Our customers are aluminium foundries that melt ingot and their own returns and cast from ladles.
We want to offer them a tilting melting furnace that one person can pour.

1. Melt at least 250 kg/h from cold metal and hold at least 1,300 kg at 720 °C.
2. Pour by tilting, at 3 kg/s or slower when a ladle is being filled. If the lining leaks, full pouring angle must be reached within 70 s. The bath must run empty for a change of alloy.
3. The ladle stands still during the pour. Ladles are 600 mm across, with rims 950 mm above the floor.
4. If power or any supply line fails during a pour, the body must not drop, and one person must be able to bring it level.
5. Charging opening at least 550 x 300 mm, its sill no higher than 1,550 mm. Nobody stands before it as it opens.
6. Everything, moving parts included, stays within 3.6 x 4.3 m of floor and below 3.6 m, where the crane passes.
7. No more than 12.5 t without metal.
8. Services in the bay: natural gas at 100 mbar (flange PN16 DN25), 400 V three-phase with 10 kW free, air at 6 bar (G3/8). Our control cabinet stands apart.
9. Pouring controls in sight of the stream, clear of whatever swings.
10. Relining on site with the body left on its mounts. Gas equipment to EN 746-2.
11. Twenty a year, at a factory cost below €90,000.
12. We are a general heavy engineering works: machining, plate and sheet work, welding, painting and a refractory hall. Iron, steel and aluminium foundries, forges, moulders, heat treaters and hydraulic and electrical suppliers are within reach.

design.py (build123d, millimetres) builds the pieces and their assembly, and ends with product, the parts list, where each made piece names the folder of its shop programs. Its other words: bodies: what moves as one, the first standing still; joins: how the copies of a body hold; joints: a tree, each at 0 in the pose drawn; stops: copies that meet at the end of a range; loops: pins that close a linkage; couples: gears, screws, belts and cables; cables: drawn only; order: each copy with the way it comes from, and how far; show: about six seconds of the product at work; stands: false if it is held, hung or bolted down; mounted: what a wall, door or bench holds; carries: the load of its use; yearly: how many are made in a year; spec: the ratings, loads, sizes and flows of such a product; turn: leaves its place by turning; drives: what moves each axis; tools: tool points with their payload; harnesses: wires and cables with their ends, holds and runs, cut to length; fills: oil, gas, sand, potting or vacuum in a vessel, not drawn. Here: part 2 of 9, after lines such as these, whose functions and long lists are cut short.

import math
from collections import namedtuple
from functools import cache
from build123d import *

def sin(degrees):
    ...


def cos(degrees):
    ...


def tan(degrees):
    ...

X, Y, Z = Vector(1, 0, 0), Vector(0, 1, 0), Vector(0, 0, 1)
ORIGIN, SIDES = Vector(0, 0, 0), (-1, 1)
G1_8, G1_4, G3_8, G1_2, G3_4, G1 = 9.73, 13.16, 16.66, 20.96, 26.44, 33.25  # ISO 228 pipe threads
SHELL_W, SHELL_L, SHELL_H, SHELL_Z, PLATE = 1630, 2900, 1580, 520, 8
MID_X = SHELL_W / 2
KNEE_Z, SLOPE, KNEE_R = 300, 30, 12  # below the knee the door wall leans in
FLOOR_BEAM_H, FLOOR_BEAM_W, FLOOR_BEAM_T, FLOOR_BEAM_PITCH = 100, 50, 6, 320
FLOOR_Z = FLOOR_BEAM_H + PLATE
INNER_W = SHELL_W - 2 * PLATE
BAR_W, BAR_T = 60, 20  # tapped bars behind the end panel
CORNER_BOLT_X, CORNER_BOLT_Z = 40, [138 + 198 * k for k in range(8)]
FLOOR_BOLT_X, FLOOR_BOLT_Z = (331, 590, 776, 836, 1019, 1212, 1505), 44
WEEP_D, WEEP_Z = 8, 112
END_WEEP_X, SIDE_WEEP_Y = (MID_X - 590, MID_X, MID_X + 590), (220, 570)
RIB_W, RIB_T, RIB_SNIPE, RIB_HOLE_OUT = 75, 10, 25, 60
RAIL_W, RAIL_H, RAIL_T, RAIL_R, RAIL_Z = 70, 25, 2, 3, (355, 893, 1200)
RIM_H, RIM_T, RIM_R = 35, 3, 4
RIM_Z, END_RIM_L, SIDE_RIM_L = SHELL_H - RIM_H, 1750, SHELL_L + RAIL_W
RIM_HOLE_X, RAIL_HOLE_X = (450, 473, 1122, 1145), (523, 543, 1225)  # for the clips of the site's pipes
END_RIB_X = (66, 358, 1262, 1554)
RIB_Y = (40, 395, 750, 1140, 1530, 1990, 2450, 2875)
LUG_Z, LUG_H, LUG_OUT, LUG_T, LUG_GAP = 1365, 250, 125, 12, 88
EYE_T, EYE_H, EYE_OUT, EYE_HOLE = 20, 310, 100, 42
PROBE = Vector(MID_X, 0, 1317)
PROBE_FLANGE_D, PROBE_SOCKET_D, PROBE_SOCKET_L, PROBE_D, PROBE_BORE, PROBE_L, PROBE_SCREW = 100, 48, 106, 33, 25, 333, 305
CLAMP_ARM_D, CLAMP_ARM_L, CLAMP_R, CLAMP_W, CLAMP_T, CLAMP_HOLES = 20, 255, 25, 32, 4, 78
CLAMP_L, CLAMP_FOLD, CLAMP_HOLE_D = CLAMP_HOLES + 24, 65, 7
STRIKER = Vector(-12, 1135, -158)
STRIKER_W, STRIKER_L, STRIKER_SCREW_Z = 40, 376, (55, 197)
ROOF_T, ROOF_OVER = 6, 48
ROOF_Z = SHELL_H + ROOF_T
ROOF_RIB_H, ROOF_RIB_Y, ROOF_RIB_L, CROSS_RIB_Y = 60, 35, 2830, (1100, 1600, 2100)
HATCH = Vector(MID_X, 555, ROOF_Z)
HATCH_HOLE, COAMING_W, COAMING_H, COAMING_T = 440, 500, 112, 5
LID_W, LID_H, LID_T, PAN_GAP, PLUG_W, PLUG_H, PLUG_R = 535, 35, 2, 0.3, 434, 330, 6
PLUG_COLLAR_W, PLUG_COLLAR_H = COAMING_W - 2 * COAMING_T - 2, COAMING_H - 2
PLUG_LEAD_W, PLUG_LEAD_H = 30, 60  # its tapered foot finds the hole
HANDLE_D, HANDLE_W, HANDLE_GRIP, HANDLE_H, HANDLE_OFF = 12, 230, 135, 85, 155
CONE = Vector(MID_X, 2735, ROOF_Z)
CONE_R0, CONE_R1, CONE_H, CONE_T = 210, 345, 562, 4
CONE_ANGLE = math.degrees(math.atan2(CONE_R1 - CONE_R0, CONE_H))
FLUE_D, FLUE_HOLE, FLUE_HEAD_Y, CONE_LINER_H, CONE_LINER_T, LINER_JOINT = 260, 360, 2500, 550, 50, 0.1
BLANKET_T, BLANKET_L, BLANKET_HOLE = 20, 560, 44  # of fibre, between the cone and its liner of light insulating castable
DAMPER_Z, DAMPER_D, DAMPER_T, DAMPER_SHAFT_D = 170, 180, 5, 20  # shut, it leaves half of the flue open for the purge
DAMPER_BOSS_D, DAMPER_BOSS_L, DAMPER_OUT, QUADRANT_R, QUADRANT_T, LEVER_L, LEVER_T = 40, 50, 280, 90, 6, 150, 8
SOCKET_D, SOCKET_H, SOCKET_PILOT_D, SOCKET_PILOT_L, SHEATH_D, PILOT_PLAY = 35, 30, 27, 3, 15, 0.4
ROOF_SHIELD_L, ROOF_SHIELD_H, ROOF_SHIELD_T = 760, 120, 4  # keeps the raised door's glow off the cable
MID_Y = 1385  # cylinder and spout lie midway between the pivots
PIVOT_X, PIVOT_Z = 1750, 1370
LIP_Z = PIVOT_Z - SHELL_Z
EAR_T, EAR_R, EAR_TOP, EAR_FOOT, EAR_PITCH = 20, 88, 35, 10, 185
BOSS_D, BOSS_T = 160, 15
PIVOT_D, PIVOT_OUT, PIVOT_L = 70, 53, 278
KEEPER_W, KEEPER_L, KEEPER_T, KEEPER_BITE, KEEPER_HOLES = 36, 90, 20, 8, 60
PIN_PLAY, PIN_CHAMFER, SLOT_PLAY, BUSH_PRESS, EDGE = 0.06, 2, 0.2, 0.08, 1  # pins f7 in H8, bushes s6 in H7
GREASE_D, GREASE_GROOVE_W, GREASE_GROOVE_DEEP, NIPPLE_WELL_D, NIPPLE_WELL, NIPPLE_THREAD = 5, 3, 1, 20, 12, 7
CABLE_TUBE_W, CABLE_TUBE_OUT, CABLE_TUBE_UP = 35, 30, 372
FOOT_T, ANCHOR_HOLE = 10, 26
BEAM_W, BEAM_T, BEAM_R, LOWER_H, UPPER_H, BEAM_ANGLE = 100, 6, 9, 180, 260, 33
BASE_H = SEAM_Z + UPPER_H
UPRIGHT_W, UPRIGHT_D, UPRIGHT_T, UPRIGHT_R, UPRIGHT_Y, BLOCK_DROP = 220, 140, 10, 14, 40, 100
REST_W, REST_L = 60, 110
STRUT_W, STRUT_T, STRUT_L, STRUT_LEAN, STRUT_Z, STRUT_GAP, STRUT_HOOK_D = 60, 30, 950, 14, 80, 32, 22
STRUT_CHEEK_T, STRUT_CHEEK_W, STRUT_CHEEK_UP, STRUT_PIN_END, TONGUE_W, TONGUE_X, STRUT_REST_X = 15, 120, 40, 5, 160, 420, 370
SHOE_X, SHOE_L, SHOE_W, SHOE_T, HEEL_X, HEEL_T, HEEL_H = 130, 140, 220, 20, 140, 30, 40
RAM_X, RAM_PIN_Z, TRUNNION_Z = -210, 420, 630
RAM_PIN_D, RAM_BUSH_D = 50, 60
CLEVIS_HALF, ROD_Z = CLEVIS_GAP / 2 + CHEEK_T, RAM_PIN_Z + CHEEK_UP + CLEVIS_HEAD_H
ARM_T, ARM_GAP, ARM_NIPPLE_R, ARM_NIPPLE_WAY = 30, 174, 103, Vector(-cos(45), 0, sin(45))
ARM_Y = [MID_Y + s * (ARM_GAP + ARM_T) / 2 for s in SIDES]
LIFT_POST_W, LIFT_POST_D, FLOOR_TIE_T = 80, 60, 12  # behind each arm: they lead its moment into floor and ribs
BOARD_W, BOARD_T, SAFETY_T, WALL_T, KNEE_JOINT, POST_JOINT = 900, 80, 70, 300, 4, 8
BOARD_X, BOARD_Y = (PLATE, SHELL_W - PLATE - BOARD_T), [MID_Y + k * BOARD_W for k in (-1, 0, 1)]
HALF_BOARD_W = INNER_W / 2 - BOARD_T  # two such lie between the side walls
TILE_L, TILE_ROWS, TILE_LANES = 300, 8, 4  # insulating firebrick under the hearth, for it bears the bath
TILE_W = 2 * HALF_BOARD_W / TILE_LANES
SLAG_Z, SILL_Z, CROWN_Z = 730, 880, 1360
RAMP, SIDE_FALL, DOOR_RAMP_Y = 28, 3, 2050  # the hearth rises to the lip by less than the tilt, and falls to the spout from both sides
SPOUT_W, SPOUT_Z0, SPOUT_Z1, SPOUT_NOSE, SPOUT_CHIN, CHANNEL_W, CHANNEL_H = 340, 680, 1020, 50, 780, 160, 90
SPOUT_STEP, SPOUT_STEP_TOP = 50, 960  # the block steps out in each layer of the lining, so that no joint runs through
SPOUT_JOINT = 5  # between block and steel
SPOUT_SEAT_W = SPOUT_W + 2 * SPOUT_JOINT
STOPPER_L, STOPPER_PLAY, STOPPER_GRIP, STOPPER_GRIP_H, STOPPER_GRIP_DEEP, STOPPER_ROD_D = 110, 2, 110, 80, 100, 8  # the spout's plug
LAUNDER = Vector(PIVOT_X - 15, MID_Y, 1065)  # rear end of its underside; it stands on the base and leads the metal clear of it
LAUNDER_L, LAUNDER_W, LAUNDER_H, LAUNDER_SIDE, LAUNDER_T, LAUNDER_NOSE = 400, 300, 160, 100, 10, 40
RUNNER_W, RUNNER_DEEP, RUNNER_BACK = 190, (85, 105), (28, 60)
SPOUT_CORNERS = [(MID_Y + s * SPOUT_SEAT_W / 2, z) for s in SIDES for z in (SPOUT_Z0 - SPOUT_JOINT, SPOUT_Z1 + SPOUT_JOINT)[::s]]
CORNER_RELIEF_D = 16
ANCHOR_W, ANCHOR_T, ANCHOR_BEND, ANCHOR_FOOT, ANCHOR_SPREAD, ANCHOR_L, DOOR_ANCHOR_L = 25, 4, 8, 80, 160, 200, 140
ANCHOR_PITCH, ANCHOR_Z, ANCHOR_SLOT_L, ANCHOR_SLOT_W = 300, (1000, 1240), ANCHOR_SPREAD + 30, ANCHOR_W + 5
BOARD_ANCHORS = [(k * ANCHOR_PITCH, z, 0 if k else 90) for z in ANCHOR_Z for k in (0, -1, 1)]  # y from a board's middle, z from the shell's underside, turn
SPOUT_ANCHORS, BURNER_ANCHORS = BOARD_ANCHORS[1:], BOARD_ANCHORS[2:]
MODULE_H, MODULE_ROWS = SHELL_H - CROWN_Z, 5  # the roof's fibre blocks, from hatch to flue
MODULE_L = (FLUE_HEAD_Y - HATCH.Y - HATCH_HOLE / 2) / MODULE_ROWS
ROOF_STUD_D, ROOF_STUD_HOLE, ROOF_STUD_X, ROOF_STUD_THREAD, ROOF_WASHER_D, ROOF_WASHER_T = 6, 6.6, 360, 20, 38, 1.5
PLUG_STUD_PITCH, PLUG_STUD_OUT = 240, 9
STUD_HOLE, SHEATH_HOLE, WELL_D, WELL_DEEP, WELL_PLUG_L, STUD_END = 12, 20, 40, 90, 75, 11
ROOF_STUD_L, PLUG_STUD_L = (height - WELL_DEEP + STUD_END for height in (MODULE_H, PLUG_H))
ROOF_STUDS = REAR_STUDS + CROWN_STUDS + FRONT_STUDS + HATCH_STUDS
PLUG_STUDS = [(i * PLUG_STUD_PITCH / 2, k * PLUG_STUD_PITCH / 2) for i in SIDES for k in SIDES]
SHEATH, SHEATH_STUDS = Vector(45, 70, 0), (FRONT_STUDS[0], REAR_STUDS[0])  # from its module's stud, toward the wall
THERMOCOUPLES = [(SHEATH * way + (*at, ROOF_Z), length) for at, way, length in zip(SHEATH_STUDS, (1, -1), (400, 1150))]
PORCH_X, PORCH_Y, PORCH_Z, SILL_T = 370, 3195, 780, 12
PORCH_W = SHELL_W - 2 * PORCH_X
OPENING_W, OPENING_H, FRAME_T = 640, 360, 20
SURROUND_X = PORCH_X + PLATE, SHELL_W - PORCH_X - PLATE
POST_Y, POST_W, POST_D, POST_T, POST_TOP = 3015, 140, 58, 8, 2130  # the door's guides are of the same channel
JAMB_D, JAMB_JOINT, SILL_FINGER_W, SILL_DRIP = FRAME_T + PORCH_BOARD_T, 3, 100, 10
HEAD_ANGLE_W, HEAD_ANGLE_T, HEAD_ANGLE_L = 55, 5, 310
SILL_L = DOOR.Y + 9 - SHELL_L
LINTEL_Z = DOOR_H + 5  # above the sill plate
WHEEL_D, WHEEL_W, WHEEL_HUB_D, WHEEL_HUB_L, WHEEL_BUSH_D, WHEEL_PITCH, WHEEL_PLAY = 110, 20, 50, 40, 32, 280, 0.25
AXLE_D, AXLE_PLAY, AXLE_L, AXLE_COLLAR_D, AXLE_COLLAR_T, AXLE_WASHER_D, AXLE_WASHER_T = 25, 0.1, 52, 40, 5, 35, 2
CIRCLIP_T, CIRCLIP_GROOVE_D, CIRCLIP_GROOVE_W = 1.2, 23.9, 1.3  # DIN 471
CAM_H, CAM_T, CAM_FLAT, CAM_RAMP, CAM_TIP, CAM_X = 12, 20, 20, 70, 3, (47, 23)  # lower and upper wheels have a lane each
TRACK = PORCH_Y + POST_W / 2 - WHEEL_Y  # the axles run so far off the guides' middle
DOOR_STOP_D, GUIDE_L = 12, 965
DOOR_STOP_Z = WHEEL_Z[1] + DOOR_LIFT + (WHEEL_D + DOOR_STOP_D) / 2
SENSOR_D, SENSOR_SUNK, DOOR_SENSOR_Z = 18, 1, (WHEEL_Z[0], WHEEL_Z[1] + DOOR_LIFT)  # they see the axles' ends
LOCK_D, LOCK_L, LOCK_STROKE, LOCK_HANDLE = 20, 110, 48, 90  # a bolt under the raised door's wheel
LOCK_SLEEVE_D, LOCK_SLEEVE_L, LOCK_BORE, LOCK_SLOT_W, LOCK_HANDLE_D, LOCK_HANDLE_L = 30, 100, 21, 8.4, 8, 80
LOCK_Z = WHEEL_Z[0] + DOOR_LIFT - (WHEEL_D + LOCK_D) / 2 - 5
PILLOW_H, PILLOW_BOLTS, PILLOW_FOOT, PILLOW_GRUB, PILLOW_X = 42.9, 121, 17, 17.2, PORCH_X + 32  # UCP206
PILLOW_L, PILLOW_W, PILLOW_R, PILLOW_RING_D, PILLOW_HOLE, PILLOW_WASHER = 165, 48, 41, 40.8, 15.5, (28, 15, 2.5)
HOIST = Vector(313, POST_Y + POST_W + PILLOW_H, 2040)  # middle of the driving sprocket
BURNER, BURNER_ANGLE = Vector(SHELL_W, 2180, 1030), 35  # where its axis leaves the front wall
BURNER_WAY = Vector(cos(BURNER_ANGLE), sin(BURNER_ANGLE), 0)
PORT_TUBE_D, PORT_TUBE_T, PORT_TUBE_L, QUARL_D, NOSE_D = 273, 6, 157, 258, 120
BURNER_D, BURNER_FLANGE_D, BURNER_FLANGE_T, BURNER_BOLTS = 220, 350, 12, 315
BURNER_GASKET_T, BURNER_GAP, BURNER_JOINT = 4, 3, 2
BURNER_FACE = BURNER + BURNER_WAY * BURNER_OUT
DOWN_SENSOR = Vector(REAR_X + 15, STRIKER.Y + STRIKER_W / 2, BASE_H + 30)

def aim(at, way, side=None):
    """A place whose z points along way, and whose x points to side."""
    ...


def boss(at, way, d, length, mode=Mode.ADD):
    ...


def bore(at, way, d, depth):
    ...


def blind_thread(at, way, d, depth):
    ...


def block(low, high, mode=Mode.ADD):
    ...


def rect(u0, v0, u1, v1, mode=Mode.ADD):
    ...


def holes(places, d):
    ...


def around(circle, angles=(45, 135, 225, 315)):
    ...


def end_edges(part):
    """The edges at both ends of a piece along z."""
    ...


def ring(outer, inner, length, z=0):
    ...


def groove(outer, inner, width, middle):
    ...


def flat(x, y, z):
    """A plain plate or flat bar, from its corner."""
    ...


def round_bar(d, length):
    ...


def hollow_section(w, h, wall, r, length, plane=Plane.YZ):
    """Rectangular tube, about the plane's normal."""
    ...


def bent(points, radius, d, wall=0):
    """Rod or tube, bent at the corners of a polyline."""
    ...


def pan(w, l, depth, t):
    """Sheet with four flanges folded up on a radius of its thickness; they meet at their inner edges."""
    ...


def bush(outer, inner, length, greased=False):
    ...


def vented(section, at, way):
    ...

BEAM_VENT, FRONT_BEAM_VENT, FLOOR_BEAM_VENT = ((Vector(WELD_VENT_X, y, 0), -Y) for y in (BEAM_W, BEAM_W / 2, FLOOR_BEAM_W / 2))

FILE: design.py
def make_rest_block():
    return flat(REST_W, REST_L, SHELL_Z - BASE_H)


def make_safety_strut():
    with BuildPart() as strut:
        with BuildSketch(Plane.XZ):
            with Locations((STRUT_L / 2, 0)):
                SlotCenterToCenter(STRUT_L, STRUT_W)
            holes([(0, 0)], AXLE_D)
            holes([(STRUT_L - 2 * STRUT_W, 0)], STRUT_HOOK_D)  # it is raised with a hook, from outside
        extrude(amount=STRUT_T / 2, both=True)
    return strut.part


def make_strut_cheek():
    with BuildPart() as cheek:
        with BuildSketch(Plane.XZ) as outline:
            rect(-STRUT_CHEEK_W / 2, FOOT_T - STRUT_Z, STRUT_CHEEK_W / 2, STRUT_CHEEK_UP)
            chamfer(outline.vertices().group_by(Axis.Y)[-1], STRUT_CHEEK_UP)
            holes([(0, 0)], AXLE_D)
        extrude(amount=STRUT_CHEEK_T / 2, both=True)
    return cheek.part


STRUT_CLIP_Z = STRUT_GAP / 2 + STRUT_CHEEK_T + 2 * WHEEL_PLAY + AXLE_WASHER_T


def make_strut_pin():
    with BuildPart() as pin:
        Cylinder((AXLE_D - AXLE_PLAY) / 2, 2 * (STRUT_CLIP_Z + STRUT_PIN_END))
        chamfer(end_edges(pin), EDGE)
        for s in SIDES:
            groove(AXLE_D, CIRCLIP_GROOVE_D, CIRCLIP_GROOVE_W, s * (STRUT_CLIP_Z + CIRCLIP_GROOVE_W / 2))
    return pin.part


def make_strut_rest():
    return flat(STRUT_T, STRUT_W, STRUT_Z - STRUT_W / 2 - FOOT_T)


def make_strut_shoe():
    return flat(SHOE_L, SHOE_W, SHOE_T)


def make_strut_heel():
    return flat(HEEL_T, SHOE_W, HEEL_H)


def make_sensor_bracket():
    with BuildPart() as bracket:
        with BuildSketch(Plane.YZ):
            rect(-20, BASE_H - DOWN_SENSOR.Z, 20, 20)
            holes([(0, 0)], SENSOR_D)
        extrude(amount=PLATE)
    return bracket.part


def greased_pin(d, length, slot, outlet):
    """A pin along z: a keeper's slot at +x, and a grease way from a sunk nipple at z = 0 to the bearing."""
    with BuildPart() as pin:
        boss(ORIGIN, Z, d - PIN_PLAY, length)
        chamfer(end_edges(pin), PIN_CHAMFER)
        block((d / 2 - KEEPER_BITE, -d, slot - SLOT_PLAY), (d, d, slot + KEEPER_T + SLOT_PLAY), Mode.SUBTRACT)
        bore(ORIGIN, Z, NIPPLE_WELL_D, NIPPLE_WELL)
        blind_thread(Z * NIPPLE_WELL, Z, G1_8, NIPPLE_THREAD)
        bore(ORIGIN, Z, GREASE_D, outlet + GREASE_D)
        bore(Z * outlet, X, GREASE_D - 1, d)
    return pin.part


PIVOT_PIN = PIVOT_D, PIVOT_L, PIVOT_OUT - BOSS_T - KEEPER_T, PIVOT_OUT + UPRIGHT_Y + UPRIGHT_D / 2
CLEVIS_PIN = RAM_PIN_D, 2 * CLEVIS_HALF + KEEPER_T + 15, 10, CLEVIS_HALF + KEEPER_T + 10


def make_pivot_pin():
    return greased_pin(*PIVOT_PIN)


def keeper_holes(pin_d):
    return [(pin_d / 2 - KEEPER_BITE + KEEPER_W / 2, s * KEEPER_HOLES / 2) for s in SIDES]


def make_keeper():
    with BuildPart() as keeper:
        with BuildSketch():
            RectangleRounded(KEEPER_W, KEEPER_L, 3)
            holes([(0, s * KEEPER_HOLES / 2) for s in SIDES], 11)
        extrude(amount=KEEPER_T)
    return keeper.part


# ---------------------------------------------------------------- shell

def side_outline(inset, bottom, top, start):
    """The body seen along x, so far inside the door wall's outer face."""
    end, knee = SHELL_L - inset, KNEE_Z + inset * tan(SLOPE / 2)
    return [(start, bottom), (end - (knee - bottom) * tan(SLOPE), bottom), (end, knee), (end, top), (start, top)]


def slope_y(z):
    return SHELL_L - (KNEE_Z - z) * tan(SLOPE)


def make_rear_plate():
    with BuildPart() as plate:
        with BuildSketch(Plane.YZ):
            Polygon(*side_outline(0, 0, SHELL_H, PLATE), align=None)
            holes([(y, WEEP_Z) for y in SIDE_WEEP_Y], WEEP_D)
        extrude(amount=PLATE)
    return plate.part


def make_front_plate():
    with BuildPart() as plate:
        add(make_rear_plate())
        with BuildSketch(Plane.YZ):
            rect(MID_Y - SPOUT_SEAT_W / 2, SPOUT_Z0 - SPOUT_JOINT, MID_Y + SPOUT_SEAT_W / 2, SPOUT_Z1 + SPOUT_JOINT)
            with Locations((BURNER.Y - PLATE / 2 * tan(BURNER_ANGLE), BURNER.Z)):
                Ellipse(QUARL_D / 2 / cos(BURNER_ANGLE) + 3.5, QUARL_D / 2 + 2.5)
        extrude(amount=PLATE, mode=Mode.SUBTRACT)
    return plate.part


def make_end_panel():
    with BuildPart() as panel:
        with BuildSketch(Plane.XZ):
            rect(0, 0, SHELL_W, SHELL_H)
            holes([(x, z) for x in (CORNER_BOLT_X, SHELL_W - CORNER_BOLT_X) for z in CORNER_BOLT_Z], 15.5)
            holes([(x, FLOOR_BOLT_Z) for x in FLOOR_BOLT_X], 13.5)
            holes([(x, WEEP_Z) for x in END_WEEP_X], WEEP_D)
            holes([(PROBE.X, PROBE.Z)], PROBE_BORE)
        extrude(amount=-PLATE)
    return panel.part


def make_door_wall():
    with BuildPart() as wall:
        with BuildSketch(Plane.YZ) as section:
            toe = Vector(slope_y(0), 0)
            knee, inner_knee = Vector(SHELL_L, KNEE_Z), Vector(SHELL_L - PLATE, KNEE_Z + PLATE * tan(SLOPE / 2))
            Polygon(toe, knee, (SHELL_L, SHELL_H), (SHELL_L - PLATE, SHELL_H), inner_knee,
                    toe + Vector(-cos(SLOPE), sin(SLOPE)) * PLATE, align=None)
            fillet(section.vertices().sort_by_distance(knee)[0], KNEE_R + PLATE)
            fillet(section.vertices().sort_by_distance(inner_knee)[0], KNEE_R)
        extrude(amount=INNER_W / 2, both=True)
        half = PORCH_W / 2 - PLATE
        block((-half, 0, PORCH_Z), (half, SHELL_L, SHELL_H), Mode.SUBTRACT)  # for the porch
    return wall.part


def make_floor_plate():
    return flat(INNER_W, slope_y(FLOOR_BEAM_H) - PLATE / cos(SLOPE) - PLATE, PLATE)


def make_floor_beam():
    return vented(hollow_section(FLOOR_BEAM_W, FLOOR_BEAM_H, FLOOR_BEAM_T, BEAM_R, INNER_W), *FLOOR_BEAM_VENT)


def make_floor_tie():
    return flat(INNER_W, FLOOR_TIE_T, FLOOR_BEAM_H)


def make_lift_post():
    return flat(LIFT_POST_D, LIFT_POST_W, CROWN_Z - FLOOR_Z)


def make_floor_bar():
    with BuildPart() as bar:
        Box(INNER_W, BAR_T, FLOOR_BEAM_H, align=Align.MIN)
        for x in FLOOR_BOLT_X:
            bore((x - PLATE, 0, FLOOR_BOLT_Z), Y, 12, BAR_T)
    return bar.part


def make_corner_bar():
    with BuildPart() as bar:
        with BuildSketch(Plane.XZ):
            rect(0, 0, BAR_W, SHELL_H - FLOOR_Z)
            holes([(CORNER_BOLT_X - PLATE, z - FLOOR_Z) for z in CORNER_BOLT_Z], 14)
        extrude(amount=BAR_T / 2, both=True)
    return bar.part


def rib(length, snipe=RIB_SNIPE):
    """An upright flat that stands out from its wall toward +x."""
    with BuildPart() as part:
        with BuildSketch(Plane.XZ) as outline:
            rect(0, 0, RIB_W, length)
            if snipe:
                chamfer(outline.vertices().sort_by_distance((RIB_W, 0))[0], snipe)
        extrude(amount=RIB_T / 2, both=True)
    return part.part


def make_wall_rib():
    return rib(RIM_Z)


def make_end_rib():
    return rib(RIM_Z, snipe=0)


def make_lug_rib():
    with BuildPart() as part:
        add(rib(LUG_Z))
        bore((RIB_HOLE_OUT, -RIB_T / 2, WEEP_Z), Y, WEEP_D, RIB_T)
    return part.part


def make_knee_rib():
    return rib(RIM_Z - KNEE_Z)


def make_bracket_rib():
    return rib(RIM_Z - RAIL_Z[0], snipe=0)


def rail(first, second):
    """The level rib between two upright ones."""
    return hollow_section(RAIL_W, RAIL_H, RAIL_T, RAIL_R, second - first - RIB_T)


def make_narrow_rail():
    return rail(*RIB_Y[0:2])


def make_middle_rail():
    return rail(*RIB_Y[2:4])


def make_bracket_rail():
    """Solid, for the arms push on it from below."""
    with BuildPart() as bar:
        Box(RIB_Y[4] - RIB_Y[3] - RIB_T, RAIL_W, RAIL_H, align=(Align.MIN, Align.CENTER, Align.CENTER))
    return bar.part


def make_wide_rail():
    return rail(*RIB_Y[4:6])


def make_knee_rail():
    return rail(*RIB_Y[6:8])


def make_corner_rail():
    return rail(*END_RIB_X[0:2])


def make_long_rail():
    return rail(*END_RIB_X[1:3])


RAIL_HOLES = [(Vector(x - END_RIB_X[1] - RIB_T, -RAIL_W / 2, 0), Y, 8) for x in RAIL_HOLE_X]
RIM_HOLES = [(Vector(x - MID_X + END_RIM_L / 2, -RAIL_W / 2, 0), Y, 10) for x in RIM_HOLE_X]


def make_drilled_rail():
    with BuildPart() as part:
        add(make_long_rail())
        for hole in RAIL_HOLES:
            bore(*hole, RAIL_T)
    return part.part


def make_side_rim():
    return hollow_section(RAIL_W, RIM_H, RIM_T, RIM_R, SIDE_RIM_L)


def make_end_rim():
    with BuildPart() as rim:
        add(hollow_section(RAIL_W, RIM_H, RIM_T, RIM_R, END_RIM_L))
        for hole in RIM_HOLES:
            bore(*hole, RIM_T)
    return rim.part


def make_porch_rim():
    return hollow_section(RAIL_W, RIM_H, RIM_T, RIM_R, PORCH_X)


def make_lug_cheek():
    with BuildPart() as cheek:
        with BuildSketch(Plane.XZ) as outline:
            rect(0, 0, LUG_OUT, LUG_H)
            chamfer(outline.vertices().group_by(Axis.X)[-1], 16)
            rect(0, RIM_Z - LUG_Z, RAIL_W, LUG_H, Mode.SUBTRACT)  # round the rim
        extrude(amount=LUG_T / 2, both=True)
    return cheek.part


def make_lifting_eye():
    with BuildPart() as eye:
        with BuildSketch(Plane.YZ):
            centre = (0, EYE_H - LUG_GAP / 2)
            rect(-LUG_GAP / 2, 0, LUG_GAP / 2, centre[1])
            with Locations(centre):
                Circle(LUG_GAP / 2)
            holes([centre], EYE_HOLE)
        extrude(amount=EYE_T)
    return eye.part


def ear_edge(corner, turn):
    """The direction, from the pivot, of the point where the line from a corner meets the ear's nose."""
    return math.degrees(math.atan2(corner[1], corner[0]) + turn * math.acos(EAR_R / math.hypot(*corner)))


EAR_BACK = SHELL_W - PIVOT_X
EAR_HEAD, EAR_TOE = (EAR_BACK + EAR_TOP, RIM_Z - LIP_Z), (EAR_BACK + EAR_FOOT, -LIP_Z)
EAR_UPPER, EAR_LOWER = ear_edge(EAR_HEAD, -1), ear_edge(EAR_TOE, 1)


def make_pivot_ear():
    with BuildPart() as ear:
        with BuildSketch(Plane.XZ):
            lower, nose, upper = around(2 * EAR_R, (EAR_LOWER, 0, EAR_UPPER))
            with BuildLine():
                Polyline(upper, EAR_HEAD, (EAR_BACK, EAR_HEAD[1]), (EAR_BACK, EAR_TOE[1]), EAR_TOE, lower)
                ThreePointArc(lower, nose, upper)
            make_face()
            holes([(0, 0)], PIVOT_D)
        extrude(amount=EAR_T / 2, both=True)
    return ear.part


def make_inner_boss():
    return ring(BOSS_D, PIVOT_D, BOSS_T)


def make_pivot_boss():
    with BuildPart() as part:
        add(make_inner_boss())
        chamfer(part.edges().group_by(Axis.Z)[-1], 2)
        for at in keeper_holes(PIVOT_D):
            bore(at, Z, 10, BOSS_T)
    return part.part


def make_cable_tube():
    return hollow_section(CABLE_TUBE_W, CABLE_TUBE_W, RAIL_T, RAIL_R, 2 * (MID_Y + CABLE_TUBE_OUT), Plane.XY)


def make_bracket_arm():
    with BuildPart() as arm:
        with BuildSketch(Plane.XZ):
            wall, top = -RAM_X, SHELL_Z + RAIL_Z[0] - TRUNNION_Z
            Polygon((-88, -52), (94, -52), (94, -5), (wall, -5), (wall, top), (94, top), (-88, 62), align=None)
            holes([(0, 0)], RAM_BUSH_D)
        extrude(amount=ARM_T / 2, both=True)
    return arm.part


def make_far_bracket_arm():
    """Its pin carries the vent, so the grease comes through the arm."""
    with BuildPart() as arm:
        add(make_bracket_arm())
        seat = ARM_NIPPLE_WAY * ARM_NIPPLE_R
        bore(seat, ARM_NIPPLE_WAY, 15, 10)
        blind_thread(seat, -ARM_NIPPLE_WAY, G1_8, NIPPLE_THREAD)
        bore(seat, -ARM_NIPPLE_WAY, GREASE_D + 3, ARM_NIPPLE_R)
    return arm.part


def make_trunnion_bush():
    with BuildPart() as part:
        add(bush(RAM_BUSH_D, RAM_PIN_D, ARM_T, greased=True))
        bore(Z * ARM_T / 2, X, GREASE_D - 1, RAM_BUSH_D)
    return part.part


def make_striker_bar():
    with BuildPart() as bar:
        Box(-STRIKER.X, STRIKER_W, STRIKER_L, align=Align.MIN)
        for z in STRIKER_SCREW_Z:
            bore((0, STRIKER_W / 2, z), X, 6, -STRIKER.X)
    return bar.part


def make_probe_flange():
    return ring(PROBE_FLANGE_D, PROBE_BORE, PLATE)


def make_probe_socket():
    return ring(PROBE_SOCKET_D, PROBE_D + 0.1, PROBE_SOCKET_L - PLATE)


def make_probe_sleeve():
    with BuildPart() as sleeve:
        add(ring(PROBE_D, PROBE_BORE, PROBE_L - PLATE))
        bore(Z * (PROBE_SCREW - PLATE), X, 6, PROBE_D)
    return sleeve.part


def make_clamp_arm():
    return round_bar(CLAMP_ARM_D, CLAMP_ARM_L)


def clamp_face(depth):
    """The corners of the clamp's inner face, or of the face so far behind it."""
    apex = (CLAMP_R + depth) / cos(CLAMP_FOLD)
    toe = (apex - depth) / tan(CLAMP_FOLD)
    return (depth, -CLAMP_L / 2), (depth, -toe), (apex, 0), (depth, toe), (depth, CLAMP_L / 2)


def make_half_clamp():
    """Half a clamp for the site's DN40 pipe."""
    with BuildPart() as clamp:
        with BuildSketch(Plane.YZ):
            inner, outer = clamp_face(0), clamp_face(CLAMP_T)
            with BuildLine():
                FilletPolyline(*inner, radius=(2 * CLAMP_T, CLAMP_R, 2 * CLAMP_T))
                FilletPolyline(*outer, radius=(CLAMP_T, CLAMP_R + CLAMP_T, CLAMP_T))
                for end in (0, -1):
                    Line(inner[end], outer[end])
            make_face()
        extrude(amount=CLAMP_W / 2, both=True)
        for s in SIDES:
            bore(Z * s * CLAMP_HOLES / 2, Y, CLAMP_HOLE_D, CLAMP_T)
    return clamp.part


SPOUT_OUT = PIVOT_X + SPOUT_NOSE - SHELL_W
CHIN_WAY = Vector(SPOUT_OUT, 0, SPOUT_CHIN - SPOUT_Z0)


def make_spout_cheek():
    with BuildPart() as cheek:
        with BuildSketch(Plane.XZ):
            Polygon((0, -25), (SPOUT_OUT, CHIN_WAY.Z - 25), (SPOUT_OUT, SPOUT_Z1 - SPOUT_Z0), (0, SPOUT_Z1 - SPOUT_Z0),
                    align=None)
        extrude(amount=PLATE / 2, both=True)
    return cheek.part


def make_spout_chin():
    return flat(round(CHIN_WAY.length) - 10, SPOUT_SEAT_W, PLATE)


def make_sill_plate():
    """The door lands on two fingers beside the opening; the dross falls clear between them."""
    with BuildPart() as plate:
        with BuildSketch():
            rect(0, 0, PORCH_W, SILL_L)
            rect(SILL_FINGER_W, PORCH_Y + POST_T - SILL_DRIP - SHELL_L, PORCH_W - SILL_FINGER_W, SILL_L, Mode.SUBTRACT)
        extrude(amount=SILL_T)
    return plate.part


def make_sill_gusset():
    with BuildPart() as part:
        with BuildSketch(Plane.YZ):
            top = PORCH_Z - SILL_T - KNEE_Z
            Polygon((0, 10), (RIB_W, 10), (RIB_W, 190), (SILL_L, top), (0, top), align=None)
        extrude(amount=RIB_T)
    return part.part


def make_porch_cheek():
    return flat(PLATE, PORCH_Y - SHELL_L, SHELL_H - PORCH_Z)


def make_door_frame():
    """It ties the guides together above the door's seal."""
    with BuildPart() as frame:
        with BuildSketch(Plane.XZ.offset(-POST_T)):
            rect(POST_D - PORCH_W / 2, LINTEL_Z, PORCH_W / 2 - POST_D, SHELL_H - PORCH_Z)
        extrude(amount=FRAME_T)
    return frame.part


def channel(length, w=POST_W, depth=POST_D, t=POST_T):
    """Along z, open toward +x."""
    with BuildPart() as part:
        with BuildSketch():
            rect(0, -w / 2, depth, w / 2)
            rect(t, t - w / 2, depth, w / 2 - t, Mode.SUBTRACT)
        extrude(amount=length)
    return part.part


STOP_HOLES = [Vector(0, s * TRACK, DOOR_STOP_Z) for s in SIDES]  # in the rear and the front guide
SENSOR_HOLES, LOCK_HOLE = [Vector(0, TRACK, z) for z in DOOR_SENSOR_Z], Vector(0, TRACK, LOCK_Z)


def make_rear_guide():
    with BuildPart() as guide:
        add(channel(GUIDE_L))
        bore(STOP_HOLES[0], X, DOOR_STOP_D, POST_T)
    return guide.part


def make_front_guide():
    with BuildPart() as guide:
        add(channel(GUIDE_L))
        bore(STOP_HOLES[1], X, DOOR_STOP_D, POST_T)
        bore(LOCK_HOLE, X, LOCK_BORE, POST_T)
        for at in SENSOR_HOLES:
            bore(at, X, SENSOR_D, POST_T)
    return guide.part


def make_door_cam():
    with BuildPart() as cam:
        with BuildSketch(Plane.YZ):
            half, top = CAM_FLAT / 2, CAM_FLAT / 2 + CAM_RAMP
            Polygon((0, -half), (0, top), (-CAM_TIP, top), (-CAM_H, half), (-CAM_H, -half), align=None)
        extrude(amount=CAM_T / 2, both=True)
    return cam.part


LOCK_SLOT = [LOCK_HANDLE - POST_T - travel for travel in (LOCK_STROKE, 0)]  # the handle's places, shot and drawn


def make_lock_sleeve():
    with BuildPart() as sleeve:
        add(ring(LOCK_SLEEVE_D, LOCK_BORE, LOCK_SLEEVE_L))
        with BuildSketch(Plane.YZ):
            with Locations((0, sum(LOCK_SLOT) / 2)):
                SlotCenterToCenter(LOCK_STROKE, LOCK_SLOT_W, rotation=90)
        extrude(amount=LOCK_SLEEVE_D, mode=Mode.SUBTRACT)
        with BuildSketch(Plane.YZ.offset(-LOCK_SLOT_W / 2)):  # shot or drawn, the handle hangs in a notch
            with Locations(*[(-LOCK_SLEEVE_D / 2, z) for z in LOCK_SLOT]):
                SlotCenterToCenter(LOCK_SLEEVE_D, LOCK_SLOT_W)
        extrude(amount=LOCK_SLEEVE_D, mode=Mode.SUBTRACT)
    return sleeve.part


def make_lock_bolt():
    with BuildPart() as pin:
        boss(ORIGIN, Z, LOCK_D, LOCK_L)
        chamfer(end_edges(pin), PIN_CHAMFER)
        bore((LOCK_D / 2, 0, LOCK_HANDLE), -X, LOCK_HANDLE_D, LOCK_D)
    return pin.part


POST_HOLES = [Vector(PILLOW_X - PORCH_X, 0, HOIST.Z - ROOF_Z + s * PILLOW_BOLTS / 2) for s in SIDES]  # UCP206


def hoist_post(flange):
    with BuildPart() as post:
        add(channel(POST_TOP - ROOF_Z))
        for at in POST_HOLES:
            bore(at, flange, PILLOW_HOLE, POST_W)
    return post.part


def make_rear_post():
    return hoist_post(Y)


def make_front_post():
    return hoist_post(-Y)


def make_head_angle():
    with BuildPart() as angle:
        with BuildSketch(Plane.XZ):
            rect(0, 0, HEAD_ANGLE_W, HEAD_ANGLE_W)
            rect(HEAD_ANGLE_T, 0, HEAD_ANGLE_W, HEAD_ANGLE_W - HEAD_ANGLE_T, Mode.SUBTRACT)
        extrude(amount=HEAD_ANGLE_L / 2, both=True)
    return angle.part


def make_port_tube():
    with BuildPart() as tube:
        add(ring(PORT_TUBE_D, PORT_TUBE_D - 2 * PORT_TUBE_T, 2 * PORT_TUBE_L, -PORT_TUBE_L))
        split(bisect_by=Plane(origin=ORIGIN, z_dir=(0, sin(BURNER_ANGLE), cos(BURNER_ANGLE))))
    return tube.part


def port_ring(hole, thickness):
    with BuildPart() as part:
        with BuildSketch():
            Circle(BURNER_FLANGE_D / 2)
            holes([(0, 0)], PORT_TUBE_D - 2 * PORT_TUBE_T)
            holes(around(BURNER_BOLTS), hole)
        extrude(amount=thickness)
    return part.part


def make_port_flange():
    return port_ring(12, BURNER_FLANGE_T)


def make_burner_gasket():
    return port_ring(14, BURNER_GASKET_T)


# ---------------------------------------------------------------- roof

def make_roof_plate():
    with BuildPart() as roof:
        with BuildSketch():
            rect(-ROOF_OVER, -ROOF_OVER, SHELL_W + ROOF_OVER, POST_Y)
            rect(PORCH_X - 10, POST_Y, SHELL_W - PORCH_X + 10, PORCH_Y)
            with Locations((HATCH.X, HATCH.Y)):
                RectangleRounded(HATCH_HOLE + 20, HATCH_HOLE + 20, 10, mode=Mode.SUBTRACT)
            holes([(CONE.X, CONE.Y)], FLUE_HOLE)
            holes([(at.X, at.Y) for at, _ in THERMOCOUPLES], SOCKET_PILOT_D + PILOT_PLAY)
            holes(ROOF_STUDS, ROOF_STUD_HOLE)  # the lining hangs from nuts on the roof
        extrude(amount=ROOF_T)
    return roof.part


def make_roof_rib():
    with BuildPart() as part:
        with BuildSketch(Plane.YZ) as outline:
            rect(0, 0, ROOF_RIB_L, ROOF_RIB_H)
            chamfer(outline.vertices().group_by(Axis.Y)[-1], 40)
            holes([(y, ROOF_RIB_H / 2) for y in (600, ROOF_RIB_L - 600)], 24)  # for shackles
        extrude(amount=RIB_T)
    return part.part


def make_cross_rib():
    return flat(END_RIB_X[2] - END_RIB_X[1] - RIB_T, RIB_T, ROOF_RIB_H)


def make_roof_shield():
    return flat(ROOF_SHIELD_L, ROOF_SHIELD_T, ROOF_SHIELD_H)


def make_coaming_bar():
    return flat(COAMING_W - COAMING_T, COAMING_T, COAMING_H)


def make_hatch_lid():
    with BuildPart() as lid:
        add(pan(LID_W, LID_W, LID_H, LID_T))
        for at in PLUG_STUDS:
            bore(at, Z, ROOF_STUD_HOLE, LID_T)
    return lid.part


def cut_stud_hole(at, way, length):
    """From the hot face; the stud's washer lies in a well, out of the flame."""
    bore(at, way, WELL_D, WELL_DEEP)
    bore(at, way, STUD_HOLE, length)


def make_hatch_plug():
    with BuildPart() as plug:
        with BuildSketch():
            RectangleRounded(PLUG_W, PLUG_W, PLUG_R)
        extrude(amount=PLUG_H)
        half = PLUG_W / 2
        for plane in (Plane.XZ, Plane.YZ):
            for s in SIDES:
                with BuildSketch(plane):
                    Polygon((s * half, PLUG_H - PLUG_LEAD_H), (s * half, PLUG_H), (s * (half - PLUG_LEAD_W), PLUG_H), align=None)
                extrude(amount=PLUG_W, both=True, mode=Mode.SUBTRACT)
        Box(PLUG_COLLAR_W, PLUG_COLLAR_W, PLUG_COLLAR_H, align=(Align.CENTER, Align.CENTER, Align.MIN))
        for x, y in PLUG_STUDS:
            cut_stud_hole((x, y, PLUG_H), -Z, PLUG_H)
    return plug.part


HANDLE_HALF = [(HANDLE_W / 2, 0), (HANDLE_W / 2, 28), (HANDLE_GRIP / 2, HANDLE_H)]
HATCH_HANDLE = [(s * x, 0, z) for s in SIDES for x, z in HANDLE_HALF[::-s]], 1.5 * HANDLE_D, HANDLE_D


def make_hatch_handle():
    return bent(*HATCH_HANDLE)


def cone_bore(z, layer=0):
    """The radius left inside the cone and a layer on it."""
    return CONE_R0 + z * tan(CONE_ANGLE) - (CONE_T + layer) / cos(CONE_ANGLE) - LINER_JOINT


def make_cone_blanket():
    with BuildPart() as blanket:
        with BuildSketch(Plane.XZ):
            with Locations((cone_bore(0), 0)):
                Rectangle(BLANKET_T, BLANKET_L, rotation=-CONE_ANGLE, align=(Align.MAX, Align.MIN))
        revolve(axis=Axis.Z)
        for s in SIDES:
            bore(Z * DAMPER_Z, X * s, BLANKET_HOLE, CONE_R1)
    return blanket.part


def make_flue_cone():
    with BuildPart() as cone:
        with BuildSketch(Plane.XZ):
            foot, rim, wall = Vector(CONE_R0, 0), Vector(CONE_R1, CONE_H), Vector(-cos(CONE_ANGLE), sin(CONE_ANGLE)) * CONE_T
            Polygon(foot, rim, rim + wall, foot + wall, align=None)
        revolve(axis=Axis.Z)
        bore((-CONE_R1, 0, DAMPER_Z), X, DAMPER_BOSS_D + 0.2, 2 * CONE_R1)
    return cone.part


def make_cone_liner():
    with BuildPart() as liner:
        with BuildSketch(Plane.XZ):
            throat, spigot = FLUE_D / 2, FLUE_HOLE / 2 - 2
            foot, top = (cone_bore(z, BLANKET_T + LINER_JOINT) for z in (0, CONE_LINER_H))
            Polygon((throat, -ROOF_T), (spigot, -ROOF_T), (spigot, 0), (foot, 0), (top, CONE_LINER_H),
                    (top - CONE_LINER_T, CONE_LINER_H), (throat, DAMPER_Z + 60), align=None)
        revolve(axis=Axis.Z)
        for s in SIDES:
            bore(Z * DAMPER_Z, X * s, DAMPER_SHAFT_D + 6, CONE_R1)
            bore((s * (DAMPER_OUT - DAMPER_BOSS_L), 0, DAMPER_Z), X * s, DAMPER_BOSS_D + 0.5, CONE_R1)
    return liner.part


def make_damper_boss():
    return ring(DAMPER_BOSS_D, DAMPER_SHAFT_D + 0.5, DAMPER_BOSS_L)


def make_damper_shaft():
    with BuildPart() as shaft:
        boss(-X * DAMPER_OUT, X, DAMPER_SHAFT_D, 2 * DAMPER_OUT + QUADRANT_T + LEVER_T + 6)
        seat = DAMPER_SHAFT_D / 2 - DAMPER_T
        block((-DAMPER_D / 2 - 1, seat, -DAMPER_SHAFT_D), (DAMPER_D / 2 + 1, DAMPER_SHAFT_D, DAMPER_SHAFT_D), Mode.SUBTRACT)
    return shaft.part


def make_damper_disc():
    with BuildPart() as disc:
        boss(ORIGIN, Z, DAMPER_D, DAMPER_T)
    return disc.part


def make_damper_quadrant():
    with BuildPart() as quadrant:
        with BuildSketch(Plane.YZ) as outline:
            Polygon((-30, 25), (-95, -60), (-50, -115), (50, -115), (95, -60), (30, 25), align=None)
            fillet(outline.vertices(), 15)
            holes([(0, 0)], DAMPER_SHAFT_D + 1)
            with BuildLine(mode=Mode.PRIVATE):
                track = CenterArc((0, 0), QUADRANT_R, 225, 90)
            SlotArc(track, 10.4, mode=Mode.SUBTRACT)
        extrude(amount=QUADRANT_T)
    return quadrant.part


def make_damper_lever():
    with BuildPart() as lever:
        with BuildSketch():
            with Locations((LEVER_L / 2 - 10, 0)):
                SlotCenterToCenter(LEVER_L - 20, 40)
            holes([(0, 0)], DAMPER_SHAFT_D + 0.2)
            holes([(QUADRANT_R, 0)], 10.5)
        extrude(amount=LEVER_T)
    return lever.part


def make_weld_socket():  # G1/2
    with BuildPart() as socket:
        boss(ORIGIN, Z, SOCKET_D, SOCKET_H)
        boss(ORIGIN, -Z, SOCKET_PILOT_D, SOCKET_PILOT_L)
        Hole(G1_2 / 2)
    return socket.part

# ---------------------------------------------------------------- lining

def anchor_way(length):
    tips = [(s * ANCHOR_SPREAD / 2, 0, length) for s in SIDES]
    return [tips[0], *[(s * ANCHOR_FOOT / 2, 0, ANCHOR_T / 2) for s in SIDES], tips[1]]


def v_anchor(length):
    """A V of flat bar along z, welded by its foot."""
    points = anchor_way(length)
    with BuildPart() as anchor:
        with BuildLine() as path:
            FilletPolyline(*points, radius=ANCHOR_BEND)
        with BuildSketch(Plane(origin=points[0], x_dir=Y, z_dir=Vector(points[1]) - Vector(points[0]))):
            Rectangle(ANCHOR_W, ANCHOR_T)
        sweep(path=path.line)
    return anchor.part


@cache
def make_wall_anchor():
    return v_anchor(ANCHOR_L)


def wall_anchors(x, way, boards):
    return [aim((x, middle + y, z), way, (0, cos(turn), sin(turn))) for middle, anchors in zip(BOARD_Y, boards) for y, z, turn in anchors]


WALL_ANCHORS = [*wall_anchors(PLATE, X, [BOARD_ANCHORS] * 3),
                *wall_anchors(SHELL_W - PLATE, -X, (BOARD_ANCHORS, SPOUT_ANCHORS, BURNER_ANCHORS))]
CHAMBER_X0, CHAMBER_X1, CHAMBER_Y1 = PLATE + WALL_T, SHELL_W - PLATE - WALL_T, SHELL_L - PLATE - WALL_T


def room(depth, top):
    """The inside of the shell, so far in from its walls and floor."""
    with BuildPart() as part:
        with BuildSketch(Plane.YZ.offset(PLATE + depth)):
            Polygon(*side_outline(PLATE + depth, FLOOR_Z + depth, top, PLATE + depth), align=None)
        extrude(amount=INNER_W - 2 * depth)
    return part.part


def ramp_z(x):
    return LIP_Z - (PIVOT_X - x) * tan(RAMP)


def ramp_bank(side):
    """What lies under the ramp on one side of the spout; it rises from the channel's edge to the wall."""
    end = MID_Y + side * SHELL_L
    with BuildPart() as bank:
        block((0, min(MID_Y, end), 0), (SHELL_W, max(MID_Y, end), SLAG_Z))
        split(bisect_by=Plane(origin=(PIVOT_X, MID_Y + side * CHANNEL_W / 2, LIP_Z), z_dir=(tan(RAMP), side * tan(SIDE_FALL), -1)))
    return bank.part


@cache
def chamber():
    """The bath and the flame's room: the floor rises to the spout and to the door's sill."""
    floor = FLOOR_Z + WALL_T
    with BuildPart() as part:
        with BuildSketch(Plane.XZ):
            Polygon((CHAMBER_X0, floor), (PIVOT_X - (LIP_Z - floor) / tan(RAMP), floor), (CHAMBER_X1, ramp_z(CHAMBER_X1)),
                    (CHAMBER_X1, SHELL_H), (CHAMBER_X0, SHELL_H), align=None)
        extrude(amount=-SHELL_L)
        with BuildSketch(Plane.YZ):
            Polygon((CHAMBER_X0, floor), (DOOR_RAMP_Y, floor), (CHAMBER_Y1 - 40, SILL_Z), (CHAMBER_Y1, SILL_Z),
                    (CHAMBER_Y1, SHELL_H), (CHAMBER_X0, SHELL_H), align=None)
        extrude(amount=SHELL_W, mode=Mode.INTERSECT)
        for side in SIDES:
            add(ramp_bank(side), mode=Mode.SUBTRACT)
    return part.part


def spout_seat():
    """The stepped part of the spout block that lies in the wall."""
    board = SHELL_W - PLATE - BOARD_T
    with BuildPart() as seat:
        for k, (x, top) in enumerate(((SHELL_W, SPOUT_Z1), (board, SPOUT_STEP_TOP), (board - SAFETY_T, SPOUT_STEP_TOP))):
            half = SPOUT_W / 2 + k * SPOUT_STEP
            block((CHAMBER_X1, MID_Y - half, SPOUT_Z0 - k * SPOUT_STEP), (x, MID_Y + half, top))
    return seat.part


def cut_spout_seat():
    add(spout_seat(), mode=Mode.SUBTRACT)


def cut_burner_seat(joint=0.1):
    bore(BURNER_FACE, -BURNER_WAY, QUARL_D + 2 * joint, 800)


def cut_surround_seat():
    left, right = SURROUND_X
    block((left, CHAMBER_Y1, PORCH_Z), (right, PORCH_Y, SHELL_H), Mode.SUBTRACT)
    block((left, FLUE_HEAD_Y, CROWN_Z), (right, PORCH_Y, SHELL_H), Mode.SUBTRACT)


def side_board(x, middle, anchors):
    with BuildPart() as board:
        with BuildSketch(Plane.YZ.offset(x)):
            rect(middle - BOARD_W / 2, FLOOR_Z, middle + BOARD_W / 2, CROWN_Z)
            for y, z, turn in anchors:
                with Locations((middle + y, z)):
                    SlotOverall(ANCHOR_SLOT_L, ANCHOR_SLOT_W, rotation=turn, mode=Mode.SUBTRACT)
        extrude(amount=BOARD_T)
    return board.part


def make_wall_board():
    return side_board(0, 0, BOARD_ANCHORS)


POST_GROOVES = [[y + s * (LIFT_POST_W / 2 + POST_JOINT) for s in SIDES] for y in ARM_Y]  # they clear the posts' welds


def make_post_board():
    with BuildPart() as board:
        add(side_board(BOARD_X[0], BOARD_Y[1], BOARD_ANCHORS))
        for near, far in POST_GROOVES:
            block((0, near, FLOOR_Z), (PLATE + LIFT_POST_D, far, CROWN_Z), Mode.SUBTRACT)
    return board.part


def make_spout_board():
    with BuildPart() as board:
        add(side_board(BOARD_X[1], BOARD_Y[1], SPOUT_ANCHORS))
        block((BOARD_X[1], *SPOUT_CORNERS[1]), (SHELL_W, *SPOUT_CORNERS[3]), Mode.SUBTRACT)
        for y, z in SPOUT_CORNERS:  # clear the corners that the cutter leaves round
            bore((SHELL_W, y, z), -X, CORNER_RELIEF_D, WALL_T)
    return board.part


def make_burner_board():
    with BuildPart() as board:
        add(side_board(BOARD_X[1], BOARD_Y[2], BURNER_ANCHORS))
        cut_burner_seat(BURNER_JOINT)
    return board.part


def make_knee_board():
    with BuildPart() as board:
        with BuildSketch(Plane.YZ):
            Polygon(*side_outline(PLATE + 1, FLOOR_Z, CROWN_Z, BOARD_Y[2] + BOARD_W / 2), align=None)
        extrude(amount=BOARD_T)
    return board.part


def make_end_board():
    return flat(HALF_BOARD_W - BOARD_W / 2, BOARD_T, CROWN_Z - FLOOR_Z)


def make_probe_board():
    with BuildPart() as board:
        block((MID_X - BOARD_W / 2, PLATE, FLOOR_Z), (MID_X + BOARD_W / 2, PLATE + BOARD_T, CROWN_Z))
        bore(PROBE, Y, PROBE_BORE, WALL_T)
    return board.part


def slab(width, length, start=0, end=0):
    """Along y, its cold face on z = 0; its ends are bevelled inward by these angles."""
    with BuildPart() as board:
        with BuildSketch(Plane.YZ):
            Polygon((0, 0), (length, 0), (length - BOARD_T * tan(end), BOARD_T), (BOARD_T * tan(start), BOARD_T), align=None)
        extrude(amount=width)
    return board.part


TOE, KNEE = (Vector(0, y, z) for y, z in side_outline(PLATE, FLOOR_Z, CROWN_Z, 0)[1:3])  # inside the door wall
TILE_Y = [PLATE + BOARD_T + k * TILE_L for k in range(TILE_ROWS, -1, -1)]  # from the door wall's toe
TOE_TILE = TOE.Y - BOARD_T / cos(SLOPE) - TILE_Y[0], 0, -SLOPE
SLOPE_BOARD = (KNEE - TOE).length - KNEE_JOINT, -SLOPE, SLOPE / 2
BREAST_BOARD = PORCH_Z - KNEE.Z - KNEE_JOINT, SLOPE / 2, 0


def make_floor_tile():
    return slab(TILE_W, TILE_L)


def make_toe_tile():
    return slab(TILE_W, *TOE_TILE)


def make_slope_board():
    return slab(HALF_BOARD_W, *SLOPE_BOARD)


def make_breast_board():
    return slab(HALF_BOARD_W, *BREAST_BOARD)


def make_jamb_board():
    return flat(PORCH_X - BOARD_T, BOARD_T, CROWN_Z - PORCH_Z)


def make_safety_lining():
    with BuildPart() as lining:
        add(room(BOARD_T, SILL_Z))
        add(room(BOARD_T + SAFETY_T, SHELL_H), mode=Mode.SUBTRACT)
        cut_spout_seat()
        cut_surround_seat()
    return lining.part


def make_hearth():  # non-wetting castable of 80% alumina
    with BuildPart() as hearth:
        add(room(BOARD_T + SAFETY_T, SLAG_Z))
        add(chamber(), mode=Mode.SUBTRACT)
        cut_spout_seat()
    return hearth.part


def make_slag_band():  # castable with silicon carbide
    with BuildPart() as band:
        add(room(BOARD_T + SAFETY_T, SILL_Z))
        split(bisect_by=Plane.XY.offset(SLAG_Z))
        add(chamber(), mode=Mode.SUBTRACT)
        cut_spout_seat()
        cut_surround_seat()
    return band.part


def make_upper_wall():
    with BuildPart() as wall:
        add(room(BOARD_T, CROWN_Z))
        split(bisect_by=Plane.XY.offset(SILL_Z))
        add(chamber(), mode=Mode.SUBTRACT)
        cut_spout_seat()
        cut_burner_seat()
        cut_surround_seat()
        bore(PROBE, Y, PROBE_BORE, 2 * WALL_T)
        with Locations(*WALL_ANCHORS):
            add(make_wall_anchor(), mode=Mode.SUBTRACT)
    return wall.part


def roof_module(left, right, length):
    """A block of fibre about its stud, the hot face on z = 0."""
    with BuildPart() as module:
        block((left, -length / 2, 0), (right, length / 2, MODULE_H))
        cut_stud_hole(ORIGIN, Z, MODULE_H)
    return module.part


def side_module(length):
    """Its end at +x lies on the wall."""
    return roof_module(HATCH_HOLE / 2 - ROOF_STUD_X, INNER_W / 2 - ROOF_STUD_X, length)


def make_crown_module():
    return roof_module(-HATCH_HOLE / 2, HATCH_HOLE / 2, MODULE_L)


def make_side_module():
    return side_module(MODULE_L)


def make_hatch_module():
    return side_module(HATCH_HOLE)


def make_sheath_module():
    with BuildPart() as module:
        add(make_side_module())
        bore(SHEATH, Z, SHEATH_HOLE, MODULE_H)
    return module.part


def make_end_module():
    return flat(INNER_W / 3, HATCH.Y - HATCH_HOLE / 2 - PLATE - BAR_T, MODULE_H)


def make_corner_module():
    return flat(PORCH_X, SHELL_L - PLATE - FLUE_HEAD_Y, MODULE_H)


def make_well_plug():
    return round_bar(WELL_D - 0.1, WELL_PLUG_L)


def make_roof_stud():
    return round_bar(ROOF_STUD_D, ROOF_STUD_L + ROOF_STUD_THREAD)


def make_plug_stud():
    return round_bar(ROOF_STUD_D, PLUG_STUD_L + PLUG_STUD_OUT)


def make_roof_washer():
    return ring(ROOF_WASHER_D, ROOF_STUD_HOLE, ROOF_WASHER_T)


def spout_channel():
    """Its inner mouth lies 65 under the full bath's surface and holds back the dross; between pours the plug shuts it."""
    back, nose = CHAMBER_X1 - PIVOT_X, SPOUT_NOSE
    with BuildPart() as channel:
        with BuildSketch(Plane.XZ):
            Polygon((back, back * tan(RAMP)), (0, 0), (nose, 0), (nose, 2 * CHANNEL_W), (EAR_BACK, 2 * CHANNEL_W),
                    (EAR_BACK, EAR_BACK * tan(RAMP) + CHANNEL_H), (back, back * tan(RAMP) + CHANNEL_H), align=None)
        extrude(amount=CHANNEL_W / 2, both=True)
    return channel.part


def make_spout_block():
    with BuildPart() as spout:
        with Locations((-PIVOT_X, -MID_Y, -LIP_Z)):
            add(spout_seat())
        with BuildSketch(Plane.XZ):
            Polygon((EAR_BACK, SPOUT_Z0 - LIP_Z), (SPOUT_NOSE, SPOUT_CHIN - LIP_Z), (SPOUT_NOSE, SPOUT_Z1 - LIP_Z),
                    (EAR_BACK, SPOUT_Z1 - LIP_Z), align=None)
        extrude(amount=SPOUT_W / 2, both=True)
        add(spout_channel(), mode=Mode.SUBTRACT)
    return spout.part


STOPPER_SEATS = [Vector(EAR_BACK + STOPPER_L * 0.6, s * STOPPER_GRIP / 2, SPOUT_Z1 - LIP_Z) for s in SIDES]
STOPPER_HANDLE = ([seat + Z * z for s, seat in zip(SIDES, STOPPER_SEATS) for z in (STOPPER_GRIP_H, -STOPPER_GRIP_DEEP)[::s]],
                  2 * STOPPER_ROD_D, STOPPER_ROD_D)


def make_spout_plug():
    """It lies on the ramp, above the bath, and its weight holds it against the tunnel's mouth."""
    front, top = EAR_BACK + STOPPER_L, SPOUT_Z1 - LIP_Z
    with BuildPart() as plug:
        with BuildSketch(Plane.XZ):
            Polygon((EAR_BACK, EAR_BACK * tan(RAMP)), (front, front * tan(RAMP)), (front, top), (EAR_BACK, top), align=None)
        extrude(amount=CHANNEL_W / 2 - STOPPER_PLAY, both=True)
        for seat in STOPPER_SEATS:
            bore(seat, -Z, STOPPER_ROD_D + 0.2, STOPPER_GRIP_DEEP + 2)
    return plug.part


def make_spout_plug_handle():
    return bent(*STOPPER_HANDLE)


def make_launder_lining():
    """Its floor falls toward the open end."""
    with BuildPart() as lining:
        block((0, LAUNDER_T - LAUNDER_W / 2 + BURNER_JOINT, LAUNDER_T), (LAUNDER_L, LAUNDER_W / 2 - LAUNDER_T - BURNER_JOINT, LAUNDER_H))
        with BuildSketch(Plane.XZ):
            Polygon((RUNNER_BACK[0], LAUNDER_H), (RUNNER_BACK[1], LAUNDER_H - RUNNER_DEEP[0]), (LAUNDER_L, LAUNDER_H - RUNNER_DEEP[1]),
                    (LAUNDER_L, LAUNDER_H), align=None)
        extrude(amount=RUNNER_W / 2, both=True, mode=Mode.SUBTRACT)
    return lining.part


def make_launder_channel():
    return channel(LAUNDER_L - LAUNDER_NOSE, LAUNDER_W, LAUNDER_SIDE, LAUNDER_T)


def make_launder_post():
    post = hollow_section(FLOOR_BEAM_W, FLOOR_BEAM_H, FLOOR_BEAM_T, BEAM_R, LAUNDER.Z - BASE_H)
    return vented(post, *FLOOR_BEAM_VENT)
